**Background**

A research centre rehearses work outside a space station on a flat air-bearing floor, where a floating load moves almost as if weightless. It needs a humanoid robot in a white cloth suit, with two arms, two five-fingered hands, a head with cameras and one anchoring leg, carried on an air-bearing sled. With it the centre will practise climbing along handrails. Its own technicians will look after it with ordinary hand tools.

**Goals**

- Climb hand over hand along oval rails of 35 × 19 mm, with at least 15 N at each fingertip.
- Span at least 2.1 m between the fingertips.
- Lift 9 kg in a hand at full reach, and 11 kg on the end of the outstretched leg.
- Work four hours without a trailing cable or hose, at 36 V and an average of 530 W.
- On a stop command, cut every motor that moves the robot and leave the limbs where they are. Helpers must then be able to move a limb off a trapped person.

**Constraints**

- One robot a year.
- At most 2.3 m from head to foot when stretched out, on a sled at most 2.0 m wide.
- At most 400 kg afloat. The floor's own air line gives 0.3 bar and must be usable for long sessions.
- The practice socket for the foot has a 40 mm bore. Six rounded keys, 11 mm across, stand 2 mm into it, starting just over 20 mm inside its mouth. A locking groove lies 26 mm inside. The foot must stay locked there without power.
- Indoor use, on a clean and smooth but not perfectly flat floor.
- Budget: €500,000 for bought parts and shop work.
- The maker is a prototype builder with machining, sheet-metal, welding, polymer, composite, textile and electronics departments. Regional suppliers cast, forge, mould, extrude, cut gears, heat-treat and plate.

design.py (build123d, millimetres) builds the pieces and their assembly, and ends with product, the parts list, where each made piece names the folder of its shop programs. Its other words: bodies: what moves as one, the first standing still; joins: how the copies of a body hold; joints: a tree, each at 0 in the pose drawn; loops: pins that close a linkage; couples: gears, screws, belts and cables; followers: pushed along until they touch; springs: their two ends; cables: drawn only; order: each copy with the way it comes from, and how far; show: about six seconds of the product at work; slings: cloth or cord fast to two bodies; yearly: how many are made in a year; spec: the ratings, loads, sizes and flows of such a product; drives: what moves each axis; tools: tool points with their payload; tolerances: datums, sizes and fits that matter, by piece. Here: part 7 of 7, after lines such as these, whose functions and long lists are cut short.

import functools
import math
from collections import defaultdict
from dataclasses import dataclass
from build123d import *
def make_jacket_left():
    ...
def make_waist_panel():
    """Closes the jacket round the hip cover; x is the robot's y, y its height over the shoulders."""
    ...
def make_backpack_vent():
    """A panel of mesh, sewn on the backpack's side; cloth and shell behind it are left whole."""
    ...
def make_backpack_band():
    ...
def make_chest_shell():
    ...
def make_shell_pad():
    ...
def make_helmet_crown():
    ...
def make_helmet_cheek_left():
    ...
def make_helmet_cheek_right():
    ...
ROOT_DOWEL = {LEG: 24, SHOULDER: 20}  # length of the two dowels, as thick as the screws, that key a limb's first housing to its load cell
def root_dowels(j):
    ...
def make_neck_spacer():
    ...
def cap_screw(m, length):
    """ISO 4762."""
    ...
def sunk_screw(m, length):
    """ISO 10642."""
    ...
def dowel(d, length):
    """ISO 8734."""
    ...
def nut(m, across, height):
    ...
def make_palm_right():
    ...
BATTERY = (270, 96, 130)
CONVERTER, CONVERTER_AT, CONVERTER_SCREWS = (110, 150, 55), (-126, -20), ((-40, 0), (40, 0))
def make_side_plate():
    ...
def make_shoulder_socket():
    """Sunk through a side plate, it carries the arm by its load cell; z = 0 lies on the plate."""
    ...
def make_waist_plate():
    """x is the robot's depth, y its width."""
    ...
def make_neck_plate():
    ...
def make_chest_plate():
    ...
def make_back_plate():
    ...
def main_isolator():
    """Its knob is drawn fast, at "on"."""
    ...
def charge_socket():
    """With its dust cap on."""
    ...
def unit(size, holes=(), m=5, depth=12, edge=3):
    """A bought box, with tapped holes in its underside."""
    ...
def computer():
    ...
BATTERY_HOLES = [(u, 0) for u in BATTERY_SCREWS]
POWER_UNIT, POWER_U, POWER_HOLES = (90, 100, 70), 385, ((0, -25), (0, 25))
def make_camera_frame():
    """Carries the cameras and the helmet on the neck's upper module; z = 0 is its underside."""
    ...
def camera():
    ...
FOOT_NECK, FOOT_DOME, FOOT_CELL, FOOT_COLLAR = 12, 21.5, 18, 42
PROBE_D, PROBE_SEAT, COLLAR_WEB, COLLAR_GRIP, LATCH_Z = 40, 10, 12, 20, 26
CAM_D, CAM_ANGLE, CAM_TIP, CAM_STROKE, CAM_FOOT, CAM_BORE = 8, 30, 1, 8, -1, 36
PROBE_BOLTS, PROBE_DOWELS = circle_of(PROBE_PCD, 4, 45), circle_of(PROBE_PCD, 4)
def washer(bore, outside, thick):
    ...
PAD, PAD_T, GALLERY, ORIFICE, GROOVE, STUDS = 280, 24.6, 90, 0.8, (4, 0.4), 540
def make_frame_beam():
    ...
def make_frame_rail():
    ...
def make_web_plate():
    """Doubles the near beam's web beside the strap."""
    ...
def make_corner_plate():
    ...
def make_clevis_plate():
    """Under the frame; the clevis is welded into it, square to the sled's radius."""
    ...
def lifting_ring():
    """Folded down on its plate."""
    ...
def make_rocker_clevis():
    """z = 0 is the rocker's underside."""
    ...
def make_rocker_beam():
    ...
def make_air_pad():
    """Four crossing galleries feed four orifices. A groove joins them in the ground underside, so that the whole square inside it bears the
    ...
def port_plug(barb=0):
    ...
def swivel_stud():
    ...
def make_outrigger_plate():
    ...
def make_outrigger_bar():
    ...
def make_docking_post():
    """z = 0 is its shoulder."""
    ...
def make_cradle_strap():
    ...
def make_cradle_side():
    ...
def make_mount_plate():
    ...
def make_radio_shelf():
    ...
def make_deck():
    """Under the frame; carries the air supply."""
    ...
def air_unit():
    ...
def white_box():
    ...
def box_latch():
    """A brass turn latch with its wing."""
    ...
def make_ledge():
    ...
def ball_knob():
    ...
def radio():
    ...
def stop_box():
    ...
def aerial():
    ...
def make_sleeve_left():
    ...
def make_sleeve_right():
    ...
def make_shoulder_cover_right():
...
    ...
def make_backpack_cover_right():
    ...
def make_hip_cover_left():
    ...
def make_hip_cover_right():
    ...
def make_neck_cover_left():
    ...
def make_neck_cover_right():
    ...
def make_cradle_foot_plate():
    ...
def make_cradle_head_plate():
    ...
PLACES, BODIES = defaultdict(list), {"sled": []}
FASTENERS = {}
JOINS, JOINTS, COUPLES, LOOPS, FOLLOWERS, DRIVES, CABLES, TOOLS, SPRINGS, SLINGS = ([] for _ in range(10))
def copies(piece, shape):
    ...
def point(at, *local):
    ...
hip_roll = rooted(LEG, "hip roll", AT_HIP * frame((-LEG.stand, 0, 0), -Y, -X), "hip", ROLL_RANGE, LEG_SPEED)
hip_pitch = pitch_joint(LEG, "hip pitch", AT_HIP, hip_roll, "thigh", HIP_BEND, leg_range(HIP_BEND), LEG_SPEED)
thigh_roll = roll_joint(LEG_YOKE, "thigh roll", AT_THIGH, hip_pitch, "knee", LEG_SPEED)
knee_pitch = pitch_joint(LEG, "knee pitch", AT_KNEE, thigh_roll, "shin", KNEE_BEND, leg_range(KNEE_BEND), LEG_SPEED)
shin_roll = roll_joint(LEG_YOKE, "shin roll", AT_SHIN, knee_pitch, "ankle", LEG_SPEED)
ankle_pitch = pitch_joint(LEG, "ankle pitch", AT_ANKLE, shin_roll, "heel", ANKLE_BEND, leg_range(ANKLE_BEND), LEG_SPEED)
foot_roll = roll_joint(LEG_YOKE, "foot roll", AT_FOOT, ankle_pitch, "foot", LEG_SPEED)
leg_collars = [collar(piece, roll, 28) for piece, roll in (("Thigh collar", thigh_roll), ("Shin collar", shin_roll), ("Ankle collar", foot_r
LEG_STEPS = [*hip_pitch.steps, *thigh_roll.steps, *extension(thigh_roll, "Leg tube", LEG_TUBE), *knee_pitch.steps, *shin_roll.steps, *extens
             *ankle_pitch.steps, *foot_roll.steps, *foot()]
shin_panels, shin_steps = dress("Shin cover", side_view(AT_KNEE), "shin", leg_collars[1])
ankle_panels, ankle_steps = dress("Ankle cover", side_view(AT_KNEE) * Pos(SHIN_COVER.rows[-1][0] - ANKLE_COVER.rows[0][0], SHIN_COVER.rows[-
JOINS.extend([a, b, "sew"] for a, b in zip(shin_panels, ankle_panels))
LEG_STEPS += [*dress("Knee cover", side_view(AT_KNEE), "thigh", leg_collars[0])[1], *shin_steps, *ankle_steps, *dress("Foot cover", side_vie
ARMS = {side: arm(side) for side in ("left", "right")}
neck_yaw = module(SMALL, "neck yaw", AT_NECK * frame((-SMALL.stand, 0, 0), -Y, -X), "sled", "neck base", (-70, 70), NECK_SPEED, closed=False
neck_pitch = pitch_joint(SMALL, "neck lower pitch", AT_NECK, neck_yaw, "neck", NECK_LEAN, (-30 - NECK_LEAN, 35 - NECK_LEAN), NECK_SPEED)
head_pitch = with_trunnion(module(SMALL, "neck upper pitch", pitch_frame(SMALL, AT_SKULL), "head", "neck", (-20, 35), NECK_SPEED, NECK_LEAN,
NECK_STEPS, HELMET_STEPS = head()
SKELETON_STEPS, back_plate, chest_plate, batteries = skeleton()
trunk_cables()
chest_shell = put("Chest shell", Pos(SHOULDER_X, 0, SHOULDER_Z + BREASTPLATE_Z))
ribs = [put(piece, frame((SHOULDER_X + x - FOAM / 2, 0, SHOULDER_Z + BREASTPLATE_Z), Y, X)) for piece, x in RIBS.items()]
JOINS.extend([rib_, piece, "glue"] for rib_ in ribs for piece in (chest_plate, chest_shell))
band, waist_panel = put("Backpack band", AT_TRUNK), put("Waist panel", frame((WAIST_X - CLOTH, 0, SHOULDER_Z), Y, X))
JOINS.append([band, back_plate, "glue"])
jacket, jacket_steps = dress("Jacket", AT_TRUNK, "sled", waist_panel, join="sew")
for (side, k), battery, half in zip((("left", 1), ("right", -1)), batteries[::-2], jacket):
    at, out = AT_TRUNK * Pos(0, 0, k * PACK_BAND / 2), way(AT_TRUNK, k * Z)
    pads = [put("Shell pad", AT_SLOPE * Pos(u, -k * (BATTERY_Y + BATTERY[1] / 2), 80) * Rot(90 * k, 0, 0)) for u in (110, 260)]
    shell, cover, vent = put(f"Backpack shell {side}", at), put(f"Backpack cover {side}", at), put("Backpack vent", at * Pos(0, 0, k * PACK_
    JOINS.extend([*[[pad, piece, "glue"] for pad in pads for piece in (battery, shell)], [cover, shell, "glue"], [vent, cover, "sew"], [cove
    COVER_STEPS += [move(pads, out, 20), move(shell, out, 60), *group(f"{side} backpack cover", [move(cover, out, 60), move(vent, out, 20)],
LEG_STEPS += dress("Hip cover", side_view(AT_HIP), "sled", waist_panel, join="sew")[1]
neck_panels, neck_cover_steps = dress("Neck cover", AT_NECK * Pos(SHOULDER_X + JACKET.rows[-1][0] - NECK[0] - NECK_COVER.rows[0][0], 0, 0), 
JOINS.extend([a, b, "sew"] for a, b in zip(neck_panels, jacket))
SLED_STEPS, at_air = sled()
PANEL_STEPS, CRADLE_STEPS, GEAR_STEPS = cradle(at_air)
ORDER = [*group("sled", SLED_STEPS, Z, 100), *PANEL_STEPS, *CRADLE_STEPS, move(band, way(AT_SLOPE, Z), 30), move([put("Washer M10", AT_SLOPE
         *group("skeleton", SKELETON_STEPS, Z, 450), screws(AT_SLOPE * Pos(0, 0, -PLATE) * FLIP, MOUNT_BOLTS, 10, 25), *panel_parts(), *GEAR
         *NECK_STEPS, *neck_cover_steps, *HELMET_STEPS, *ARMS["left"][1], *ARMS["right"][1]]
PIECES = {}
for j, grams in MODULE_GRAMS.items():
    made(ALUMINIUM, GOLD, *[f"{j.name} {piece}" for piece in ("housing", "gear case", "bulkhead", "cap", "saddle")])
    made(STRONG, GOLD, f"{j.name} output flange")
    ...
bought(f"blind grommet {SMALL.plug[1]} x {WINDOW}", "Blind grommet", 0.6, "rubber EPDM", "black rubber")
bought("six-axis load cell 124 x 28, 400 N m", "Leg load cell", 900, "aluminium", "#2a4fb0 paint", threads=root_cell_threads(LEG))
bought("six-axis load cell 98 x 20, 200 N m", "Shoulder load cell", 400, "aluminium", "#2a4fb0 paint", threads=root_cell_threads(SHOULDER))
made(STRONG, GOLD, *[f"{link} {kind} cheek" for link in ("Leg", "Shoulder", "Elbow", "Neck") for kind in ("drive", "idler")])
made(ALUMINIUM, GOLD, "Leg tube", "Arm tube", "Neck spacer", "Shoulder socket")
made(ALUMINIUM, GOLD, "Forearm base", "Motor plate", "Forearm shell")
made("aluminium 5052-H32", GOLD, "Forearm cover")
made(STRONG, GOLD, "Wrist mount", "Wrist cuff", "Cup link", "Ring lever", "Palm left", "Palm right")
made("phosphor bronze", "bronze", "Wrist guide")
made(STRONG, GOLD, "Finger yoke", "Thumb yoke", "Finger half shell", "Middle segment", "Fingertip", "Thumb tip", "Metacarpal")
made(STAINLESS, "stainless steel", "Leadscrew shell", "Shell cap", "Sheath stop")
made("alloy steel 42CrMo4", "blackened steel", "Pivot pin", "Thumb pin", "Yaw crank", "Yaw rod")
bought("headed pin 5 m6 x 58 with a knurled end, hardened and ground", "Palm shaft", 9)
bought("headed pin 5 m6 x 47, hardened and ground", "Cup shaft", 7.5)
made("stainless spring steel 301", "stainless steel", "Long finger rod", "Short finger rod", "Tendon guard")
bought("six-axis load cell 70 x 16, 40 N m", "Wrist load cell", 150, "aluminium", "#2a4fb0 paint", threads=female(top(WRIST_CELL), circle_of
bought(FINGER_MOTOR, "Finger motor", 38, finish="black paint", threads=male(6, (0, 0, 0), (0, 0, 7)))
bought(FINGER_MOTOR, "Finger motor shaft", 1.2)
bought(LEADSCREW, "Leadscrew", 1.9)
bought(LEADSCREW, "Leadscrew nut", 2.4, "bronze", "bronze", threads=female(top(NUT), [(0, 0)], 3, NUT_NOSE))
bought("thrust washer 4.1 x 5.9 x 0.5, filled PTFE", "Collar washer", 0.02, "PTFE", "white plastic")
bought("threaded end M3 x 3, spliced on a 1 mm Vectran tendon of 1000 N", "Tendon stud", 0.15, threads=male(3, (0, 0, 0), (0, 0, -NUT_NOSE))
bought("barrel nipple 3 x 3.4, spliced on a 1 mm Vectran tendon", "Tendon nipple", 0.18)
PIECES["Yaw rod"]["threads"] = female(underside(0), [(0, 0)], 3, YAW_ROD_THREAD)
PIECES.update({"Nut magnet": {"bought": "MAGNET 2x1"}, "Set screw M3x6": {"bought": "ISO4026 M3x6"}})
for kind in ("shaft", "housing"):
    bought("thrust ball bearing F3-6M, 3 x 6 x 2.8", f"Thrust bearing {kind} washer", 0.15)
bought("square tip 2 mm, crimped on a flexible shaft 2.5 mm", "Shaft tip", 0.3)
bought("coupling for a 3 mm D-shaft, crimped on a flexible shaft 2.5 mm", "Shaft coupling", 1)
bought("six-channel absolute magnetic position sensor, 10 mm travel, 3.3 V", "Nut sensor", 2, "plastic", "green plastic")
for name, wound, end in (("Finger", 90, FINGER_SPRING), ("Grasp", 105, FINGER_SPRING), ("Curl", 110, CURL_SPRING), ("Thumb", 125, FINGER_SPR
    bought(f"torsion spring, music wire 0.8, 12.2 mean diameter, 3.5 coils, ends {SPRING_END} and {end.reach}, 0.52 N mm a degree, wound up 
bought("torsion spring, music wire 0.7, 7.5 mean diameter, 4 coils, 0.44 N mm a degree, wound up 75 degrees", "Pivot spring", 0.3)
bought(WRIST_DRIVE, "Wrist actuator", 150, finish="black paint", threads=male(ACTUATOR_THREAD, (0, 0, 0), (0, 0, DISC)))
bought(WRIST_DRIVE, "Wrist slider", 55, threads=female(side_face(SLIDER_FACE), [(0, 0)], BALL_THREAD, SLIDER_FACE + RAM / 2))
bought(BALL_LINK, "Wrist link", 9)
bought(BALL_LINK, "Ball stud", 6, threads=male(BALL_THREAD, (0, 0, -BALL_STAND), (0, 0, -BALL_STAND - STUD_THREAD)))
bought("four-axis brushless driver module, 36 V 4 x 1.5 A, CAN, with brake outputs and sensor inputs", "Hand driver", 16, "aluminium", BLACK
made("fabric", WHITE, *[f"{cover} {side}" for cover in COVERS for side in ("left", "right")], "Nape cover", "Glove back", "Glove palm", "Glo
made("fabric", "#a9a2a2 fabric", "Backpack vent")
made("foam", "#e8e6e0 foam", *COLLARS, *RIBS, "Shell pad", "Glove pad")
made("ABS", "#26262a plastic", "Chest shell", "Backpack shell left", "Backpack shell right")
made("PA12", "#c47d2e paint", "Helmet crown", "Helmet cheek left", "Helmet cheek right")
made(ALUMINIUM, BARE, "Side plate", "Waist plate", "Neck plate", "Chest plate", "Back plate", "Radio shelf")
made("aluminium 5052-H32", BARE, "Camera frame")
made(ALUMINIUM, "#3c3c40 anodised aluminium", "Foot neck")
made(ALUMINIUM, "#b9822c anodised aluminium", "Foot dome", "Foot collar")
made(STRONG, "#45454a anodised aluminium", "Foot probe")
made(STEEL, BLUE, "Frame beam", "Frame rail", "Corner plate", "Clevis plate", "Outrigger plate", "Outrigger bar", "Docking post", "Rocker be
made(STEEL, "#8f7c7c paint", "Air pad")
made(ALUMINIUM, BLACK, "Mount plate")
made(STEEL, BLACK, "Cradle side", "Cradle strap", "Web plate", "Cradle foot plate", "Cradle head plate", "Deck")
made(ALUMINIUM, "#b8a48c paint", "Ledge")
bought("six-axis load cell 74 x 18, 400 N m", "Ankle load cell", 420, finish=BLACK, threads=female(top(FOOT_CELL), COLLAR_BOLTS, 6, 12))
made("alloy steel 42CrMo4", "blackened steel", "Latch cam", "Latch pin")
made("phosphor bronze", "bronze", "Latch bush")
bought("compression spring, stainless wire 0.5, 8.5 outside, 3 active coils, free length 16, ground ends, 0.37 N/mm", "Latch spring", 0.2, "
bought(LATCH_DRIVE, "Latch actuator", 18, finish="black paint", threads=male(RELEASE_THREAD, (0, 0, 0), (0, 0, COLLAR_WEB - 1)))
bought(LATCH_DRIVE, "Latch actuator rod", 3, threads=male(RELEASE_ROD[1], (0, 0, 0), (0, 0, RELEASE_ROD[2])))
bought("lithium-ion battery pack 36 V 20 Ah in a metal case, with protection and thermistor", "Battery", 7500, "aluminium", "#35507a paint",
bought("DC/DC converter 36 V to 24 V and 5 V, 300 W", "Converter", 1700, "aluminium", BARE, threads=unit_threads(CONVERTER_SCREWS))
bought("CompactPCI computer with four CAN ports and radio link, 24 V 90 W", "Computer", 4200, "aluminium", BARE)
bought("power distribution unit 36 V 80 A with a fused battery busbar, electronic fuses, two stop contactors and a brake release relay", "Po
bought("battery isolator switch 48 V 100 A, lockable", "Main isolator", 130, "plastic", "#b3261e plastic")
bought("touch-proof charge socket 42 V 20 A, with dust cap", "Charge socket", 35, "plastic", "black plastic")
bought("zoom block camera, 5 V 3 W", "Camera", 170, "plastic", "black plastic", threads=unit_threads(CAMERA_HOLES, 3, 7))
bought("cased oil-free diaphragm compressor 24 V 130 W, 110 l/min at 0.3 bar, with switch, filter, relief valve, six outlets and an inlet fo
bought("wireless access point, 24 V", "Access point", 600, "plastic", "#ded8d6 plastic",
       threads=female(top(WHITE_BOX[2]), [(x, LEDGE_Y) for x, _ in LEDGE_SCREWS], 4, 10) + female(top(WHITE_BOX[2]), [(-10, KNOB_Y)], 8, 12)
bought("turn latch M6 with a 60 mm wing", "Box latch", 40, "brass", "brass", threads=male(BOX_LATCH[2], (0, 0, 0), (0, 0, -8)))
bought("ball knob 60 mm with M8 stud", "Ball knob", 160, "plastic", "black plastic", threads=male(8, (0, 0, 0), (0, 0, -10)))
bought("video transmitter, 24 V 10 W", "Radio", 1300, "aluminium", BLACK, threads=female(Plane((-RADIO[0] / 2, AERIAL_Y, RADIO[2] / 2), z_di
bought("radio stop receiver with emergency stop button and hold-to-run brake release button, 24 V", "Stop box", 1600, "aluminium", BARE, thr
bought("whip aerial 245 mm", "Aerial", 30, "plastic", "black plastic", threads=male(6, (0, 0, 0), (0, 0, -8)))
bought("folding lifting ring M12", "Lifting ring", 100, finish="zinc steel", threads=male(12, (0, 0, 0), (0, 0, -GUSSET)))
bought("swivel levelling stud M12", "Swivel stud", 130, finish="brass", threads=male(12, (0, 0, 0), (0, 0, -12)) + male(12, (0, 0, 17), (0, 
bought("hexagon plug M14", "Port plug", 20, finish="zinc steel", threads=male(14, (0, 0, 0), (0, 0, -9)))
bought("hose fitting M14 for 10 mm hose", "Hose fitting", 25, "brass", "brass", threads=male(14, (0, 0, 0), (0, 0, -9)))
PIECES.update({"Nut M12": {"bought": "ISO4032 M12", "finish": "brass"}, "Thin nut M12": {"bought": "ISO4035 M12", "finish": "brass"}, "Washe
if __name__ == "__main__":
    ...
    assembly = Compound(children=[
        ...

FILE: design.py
        *copies("Sleeve left", make_sleeve_left()),  # Sleeve left
        *copies("Sleeve right", make_sleeve_right()),  # Sleeve right
        *copies("Palm right", make_palm_right()),  # Palm right
        *copies("Shoulder cover right", make_shoulder_cover_right()),  # Shoulder cover right
        *copies("Small trunnion", make_small_trunnion()),  # Small trunnion
        *copies("Small saddle", make_small_saddle()),  # Small saddle
        *copies("Neck drive cheek", make_neck_drive_cheek()),  # Neck drive cheek
        *copies("Neck idler cheek", make_neck_idler_cheek()),  # Neck idler cheek
        *copies("Camera frame", make_camera_frame()),  # Camera frame
        *copies("Camera", camera()),  # Camera
        *copies("Helmet crown", make_helmet_crown()),  # Helmet crown
        *copies("Helmet cheek left", make_helmet_cheek_left()),  # Helmet cheek left
        *copies("Helmet cheek right", make_helmet_cheek_right()),  # Helmet cheek right
        *copies("Nape cover", make_nape_cover()),  # Nape cover
        *copies("Neck spacer", make_neck_spacer()),  # Neck spacer
        *copies("Back plate", make_back_plate()),  # Back plate
        *copies("Converter", unit(CONVERTER, CONVERTER_SCREWS)),  # Converter
        *copies("Shoulder socket", make_shoulder_socket()),  # Shoulder socket
        *copies("Side plate", make_side_plate()),  # Side plate
        *copies("Battery", unit(BATTERY, BATTERY_HOLES, 6)),  # Battery
        *copies("Power unit", unit(POWER_UNIT, POWER_HOLES, 6)),  # Power unit
        *copies("Main isolator", main_isolator()),  # Main isolator
        *copies("Charge socket", charge_socket()),  # Charge socket
        *copies("Waist plate", make_waist_plate()),  # Waist plate
        *copies("Neck plate", make_neck_plate()),  # Neck plate
        *copies("Chest plate", make_chest_plate()),  # Chest plate
        *copies("Computer", computer()),  # Computer
        *copies("Chest shell", make_chest_shell()),  # Chest shell
        *copies("Waist rib", make_waist_rib()),  # Waist rib
        *copies("Chest rib", make_chest_rib()),  # Chest rib
        *copies("Backpack band", make_backpack_band()),  # Backpack band
        *copies("Waist panel", make_waist_panel()),  # Waist panel
        *copies("Jacket left", make_jacket_left()),  # Jacket left
        *copies("Jacket right", make_jacket_right()),  # Jacket right
        *copies("Shell pad", make_shell_pad()),  # Shell pad
        *copies("Backpack shell left", make_backpack_shell_left()),  # Backpack shell left
        *copies("Backpack cover left", make_backpack_cover_left()),  # Backpack cover left
        *copies("Backpack shell right", make_backpack_shell_right()),  # Backpack shell right
        *copies("Backpack cover right", make_backpack_cover_right()),  # Backpack cover right
        *copies("Backpack vent", make_backpack_vent()),  # Backpack vent
        *copies("Hip cover left", make_hip_cover_left()),  # Hip cover left
        *copies("Hip cover right", make_hip_cover_right()),  # Hip cover right
        *copies("Neck cover left", make_neck_cover_left()),  # Neck cover left
        *copies("Neck cover right", make_neck_cover_right()),  # Neck cover right
        *copies("Frame beam", make_frame_beam()),  # Frame beam
        *copies("Outrigger plate", make_outrigger_plate()),  # Outrigger plate
        *copies("Outrigger bar", make_outrigger_bar()),  # Outrigger bar
        *copies("Docking post", make_docking_post()),  # Docking post
        *copies("Frame rail", make_frame_rail()),  # Frame rail
        *copies("Corner plate", make_corner_plate()),  # Corner plate
        *copies("Clevis plate", make_clevis_plate()),  # Clevis plate
        *copies("Lifting ring", lifting_ring()),  # Lifting ring
        *copies("Deck", make_deck()),  # Deck
        *copies("Rocker clevis", make_rocker_clevis()),  # Rocker clevis
        *copies("Rocker beam", make_rocker_beam()),  # Rocker beam
        *copies("Port plug", port_plug()),  # Port plug
        *copies("Hose fitting", port_plug(barb=24)),  # Hose fitting
        *copies("Air pad", make_air_pad()),  # Air pad
        *copies("Swivel stud", swivel_stud()),  # Swivel stud
        *copies("Thin nut M12", nut(12, 18, 6)),  # Thin nut M12
        *copies("Nut M12", nut(12, 18, 10.8)),  # Nut M12
        *copies("Air supply", air_unit()),  # Air supply
        *copies("Mount plate", make_mount_plate()),  # Mount plate
        *copies("Cradle side", make_cradle_side()),  # Cradle side
        *copies("Cradle strap", make_cradle_strap()),  # Cradle strap
        *copies("Web plate", make_web_plate()),  # Web plate
        *copies("Cradle foot plate", make_cradle_foot_plate()),  # Cradle foot plate
        *copies("Cradle head plate", make_cradle_head_plate()),  # Cradle head plate
        *copies("Radio shelf", make_radio_shelf()),  # Radio shelf
        *copies("Radio", radio()),  # Radio
        *copies("Stop box", stop_box()),  # Stop box
        *copies("Aerial", aerial()),  # Aerial
        *copies("Access point", white_box()),  # Access point
        *copies("Ledge", make_ledge()),  # Ledge
        *copies("Ball knob", ball_knob()),  # Ball knob
        *copies("Box latch", box_latch()),  # Box latch
        *copies("Washer M10", washer(10.5, 20, 2)),  # Washer M10
        *copies("Dowel 2.5x5", dowel(2.5, 5)),  # Dowel 2.5x5
        *copies("Dowel 2.5x6", dowel(2.5, 6)),  # Dowel 2.5x6
        *copies("Dowel 2.5x10", dowel(2.5, 10)),  # Dowel 2.5x10
        *copies("Dowel 2.5x18", dowel(2.5, 18)),  # Dowel 2.5x18
        *copies("Dowel 3x10", dowel(3, 10)),  # Dowel 3x10
        *copies("Dowel 4x12", dowel(4, 12)),  # Dowel 4x12
        *copies("Dowel 4x20", dowel(4, 20)),  # Dowel 4x20
        *copies("Dowel 5x14", dowel(5, 14)),  # Dowel 5x14
        *copies("Dowel 5x16", dowel(5, 16)),  # Dowel 5x16
        *copies("Dowel 5x24", dowel(5, 24)),  # Dowel 5x24
        *copies("Dowel 6x16", dowel(6, 16)),  # Dowel 6x16
        *copies("Dowel 6x20", dowel(6, 20)),  # Dowel 6x20
        *copies("Dowel 6x35", dowel(6, 35)),  # Dowel 6x35
        *copies("Cap screw M2.5x6", cap_screw(2.5, 6)),  # Cap screw M2.5x6
        *copies("Cap screw M2.5x8", cap_screw(2.5, 8)),  # Cap screw M2.5x8
        *copies("Cap screw M2.5x16", cap_screw(2.5, 16)),  # Cap screw M2.5x16
        *copies("Cap screw M2.5x20", cap_screw(2.5, 20)),  # Cap screw M2.5x20
        *copies("Cap screw M2.5x25", cap_screw(2.5, 25)),  # Cap screw M2.5x25
        *copies("Countersunk screw M3x6", sunk_screw(3, 6)),  # Countersunk screw M3x6
        *copies("Cap screw M3x8", cap_screw(3, 8)),  # Cap screw M3x8
        *copies("Countersunk screw M3x8", sunk_screw(3, 8)),  # Countersunk screw M3x8
        *copies("Cap screw M3x10", cap_screw(3, 10)),  # Cap screw M3x10
        *copies("Countersunk screw M3x10", sunk_screw(3, 10)),  # Countersunk screw M3x10
        *copies("Cap screw M3x12", cap_screw(3, 12)),  # Cap screw M3x12
        *copies("Cap screw M3x16", cap_screw(3, 16)),  # Cap screw M3x16
        *copies("Cap screw M3x20", cap_screw(3, 20)),  # Cap screw M3x20
        *copies("Cap screw M3x25", cap_screw(3, 25)),  # Cap screw M3x25
        *copies("Cap screw M3x30", cap_screw(3, 30)),  # Cap screw M3x30
        *copies("Cap screw M4x10", cap_screw(4, 10)),  # Cap screw M4x10
        *copies("Countersunk screw M4x10", sunk_screw(4, 10)),  # Countersunk screw M4x10
        *copies("Cap screw M4x12", cap_screw(4, 12)),  # Cap screw M4x12
        *copies("Cap screw M4x20", cap_screw(4, 20)),  # Cap screw M4x20
        *copies("Cap screw M4x25", cap_screw(4, 25)),  # Cap screw M4x25
        *copies("Cap screw M4x30", cap_screw(4, 30)),  # Cap screw M4x30
        *copies("Cap screw M4x35", cap_screw(4, 35)),  # Cap screw M4x35
        *copies("Cap screw M5x10", cap_screw(5, 10)),  # Cap screw M5x10
        *copies("Countersunk screw M5x12", sunk_screw(5, 12)),  # Countersunk screw M5x12
        *copies("Cap screw M5x14", cap_screw(5, 14)),  # Cap screw M5x14
        *copies("Cap screw M5x16", cap_screw(5, 16)),  # Cap screw M5x16
        *copies("Cap screw M5x20", cap_screw(5, 20)),  # Cap screw M5x20
        *copies("Cap screw M5x25", cap_screw(5, 25)),  # Cap screw M5x25
        *copies("Cap screw M5x40", cap_screw(5, 40)),  # Cap screw M5x40
        *copies("Cap screw M5x45", cap_screw(5, 45)),  # Cap screw M5x45
        *copies("Cap screw M6x16", cap_screw(6, 16)),  # Cap screw M6x16
        *copies("Countersunk screw M6x16", sunk_screw(6, 16)),  # Countersunk screw M6x16
        *copies("Cap screw M6x20", cap_screw(6, 20)),  # Cap screw M6x20
        *copies("Countersunk screw M6x20", sunk_screw(6, 20)),  # Countersunk screw M6x20
        *copies("Countersunk screw M6x25", sunk_screw(6, 25)),  # Countersunk screw M6x25
        *copies("Cap screw M6x30", cap_screw(6, 30)),  # Cap screw M6x30
        *copies("Countersunk screw M6x30", sunk_screw(6, 30)),  # Countersunk screw M6x30
        *copies("Cap screw M6x40", cap_screw(6, 40)),  # Cap screw M6x40
        *copies("Cap screw M6x80", cap_screw(6, 80)),  # Cap screw M6x80
        *copies("Cap screw M8x16", cap_screw(8, 16)),  # Cap screw M8x16
        *copies("Countersunk screw M8x16", sunk_screw(8, 16)),  # Countersunk screw M8x16
        *copies("Cap screw M8x20", cap_screw(8, 20)),  # Cap screw M8x20
        *copies("Countersunk screw M8x20", sunk_screw(8, 20)),  # Countersunk screw M8x20
        *copies("Cap screw M8x25", cap_screw(8, 25)),  # Cap screw M8x25
        *copies("Countersunk screw M8x25", sunk_screw(8, 25)),  # Countersunk screw M8x25
        *copies("Cap screw M8x30", cap_screw(8, 30)),  # Cap screw M8x30
        *copies("Cap screw M10x25", cap_screw(10, 25)),  # Cap screw M10x25
        *copies("Cap screw M12x55", cap_screw(12, 55)),  # Cap screw M12x55
    ])


def reaching(side):
    s = 1 if side == "right" else -1
    return {f"{side} {joint}": angle for joint, angle in (("shoulder roll", 20 * s), ("shoulder pitch", 7), ("upper arm roll", 4 * s), ("elbow pitch", -13), ("forearm roll", 32 * s), ("wrist pitch", 25), ("wrist yaw", 10 * s))}


def opened(side):
    fingers = (("index pitch", -25), ("index curl", -46), ("middle pitch", -25), ("middle curl", -46), ("ring pitch", -35), ("little pitch", -35), ("thumb curl", -20))
    return {f"{side} {joint}": angle for joint, angle in fingers}


def leg_out(share):
    return {joint: share * angle for joint, angle in (("hip roll", 5), ("hip pitch", -12), ("thigh roll", -5), ("knee pitch", 13), ("shin roll", 5), ("ankle pitch", -6), ("foot roll", 16), ("foot latch", -CAM_STROKE))}


def dowelled(points, z):
    """Dowel holes that are reamed in one set-up, and held to their places."""
    return {"features": [{"at": [x, y, z], "position": 0.02} for x, y in points]}


TOLERANCES = {"Foot collar": dowelled(PROBE_DOWELS, FOOT_COLLAR - PROBE_SEAT - COLLAR_WEB / 2), "Foot probe": dowelled(PROBE_DOWELS, -PROBE_SEAT / 2)}
for j in ROOT_DOWEL:
    TOLERANCES |= {f"{j.name} cap": dowelled(root_dowels(j), j.m / 2), f"{j.name} housing": dowelled(root_dowels(j), j.z["cap"] - j.z["housing"] - j.m / 2)}
REST = {drive["joint"]: 0 for drive in DRIVES}
LOOK_LEFT, LOOK_RIGHT = {"neck yaw": 15, "neck lower pitch": -6}, {"neck yaw": -20, "neck upper pitch": 8}
SHOW = [{"move": REST | pose, "seconds": seconds} for pose, seconds in (
    (reaching("left") | opened("left") | LOOK_LEFT | leg_out(0.5), 2), (reaching("left") | LOOK_LEFT | leg_out(0.5), 0.5),
    (reaching("right") | opened("right") | LOOK_RIGHT | leg_out(1), 2), (reaching("right") | LOOK_RIGHT | leg_out(1), 0.5), ({}, 2.5))]
product = {
    "name": "Robonaut 1B humanoid robot on its air-bearing sled",
    "yearly": 1,

    "pieces": {**PIECES, **FASTENERS},
    "bodies": BODIES,
    "joins": JOINS,
    "joints": JOINTS,
    "couples": COUPLES,
    "loops": LOOPS,
    "followers": FOLLOWERS,
    "springs": SPRINGS,
    "slings": SLINGS,
    "drives": DRIVES,
    "tools": TOOLS,
    "tolerances": TOLERANCES,
    # Supply: three batteries, by the red leads, each through a 40 A fuse to a busbar in the power unit. From there all current goes through the main isolator and back, ahead of every rail:
    #         turned off, it leaves nothing live but that busbar. The charge socket lies on the busbar through a 20 A fuse, so the packs are charged in place and switched off, in three hours.
    # Rails:  36 V, 80 A   drives: two contactors in series feed every motor, the hands' too, through electronic fuses of 20 A for the leg, 12 A for each arm and 5 A for the neck.
    #                      An arm's 12 A is what its thinnest harness bears; its fuse passes 20 A for two seconds. The computer shares out each limb's current, and keeps it under the fuse.
    #         36 V, 3 A    brakes: behind the contactors.
    #         36 V, 2 A    logic: ahead of them. Each joint's board makes 3.3 V of it, for its controller, encoders, torque gauges and their amplifier.
    #         24 V, 2 x 10 A and 5 V, 2 x 5 A   the two converters, ahead of the contactors: computer with its fans, radios, stop receiver and compressor; cameras.
    # Joints: one harness a limb, with the three 36 V rails and CAN, runs from the power unit through every hollow shaft, from J1 to J2 of each board.
    #         The drives' rail has 11 (leg, shoulder), 8 (arm) or 6 (small) contacts of 2 A each way; lifting its payload at full reach and speed the leg takes 12 A, an arm without its hand 7.5.
    #         A motor hangs on J3 of its joint's board, its brake on J4 and both encoders on J5, by the red bundle; the gauges on J6, by the grey lead.
    #         J3 gives 8 A at most in leg and shoulder and 4 A in the arm, from a MOSFET bridge, and 2.5 A in the small module, from a bridge chip; each board allows the winding's peak for ten seconds.
    #         The harness is made of loose cores in a thin braid, and twists inside each hollow shaft, between the grommet in the board and the next coupler or boot: over 77 mm or more.
    #         Plugs pass the holes endwise; through a cable tube a lead goes with its crimped contacts, which are clicked into its second plug on the bench.
    #         A pitch module is plugged by the boot that stands out of its cap; a roll module at the coupler on its yoke's drive cheek. Neither needs a piece taken off.
    #         The load cells at each limb's ends are nodes on its CAN line, and the far one terminates it; only the ankle's lead is drawn
    #         The foot's latch takes CAN and the drives' rail from the ankle's node by the red lead; its screw holds it locked without power.
    # Hands:  the arm's harness goes on from the forearm roll's board, through a 10 A fuse there, to four drivers. Each drives four finger motors, or the wrist's two actuators and their brakes, by red ribbons,
    #         and reads their encoders by grey ones; two more grey leads bring the absolute positions of the twelve nuts.
    # Head:   each camera has its own lead from the computer, with 5 V and video, outside the neck's modules.
    # Stop:   the button on the stop box, or its radio, opens both contactors through the lower black bundle: all drives lose power, the brakes fall in, and the fingers' screws hold by themselves.
    #         While the box's second button is held the brakes' rail alone comes back, and the brake of the one joint chosen on the radio lifts, so that a supported limb can be moved off a person.
    #         Both bundles take 24 V, video and data to the radios; short leads go on to the stop box, the access point and the compressor.
    # Heat:   the motors lose theirs through the housings into the links; the computer's fans draw air in at the waist and blow it out at the jacket's open back.
    "cables": CABLES,
    "order": ORDER,  # harnesses, flexible shafts and tendons are laid in before the step that closes their way; they aren't listed
    "show": SHOW,
    "spec": {"grams": 363000, "volts": 36, "watts": 530, "run_hours": 4,
             "flows": [{"of": "air", "bar": 0.3, "in": point(PLACES["Hose fitting"][0], 0, 0, 20), "out": point(PLACES["Air pad"][0], 0, GALLERY, 2), "bore": 0.6}]},  # through each pad to its film: 107 l/min in all
}
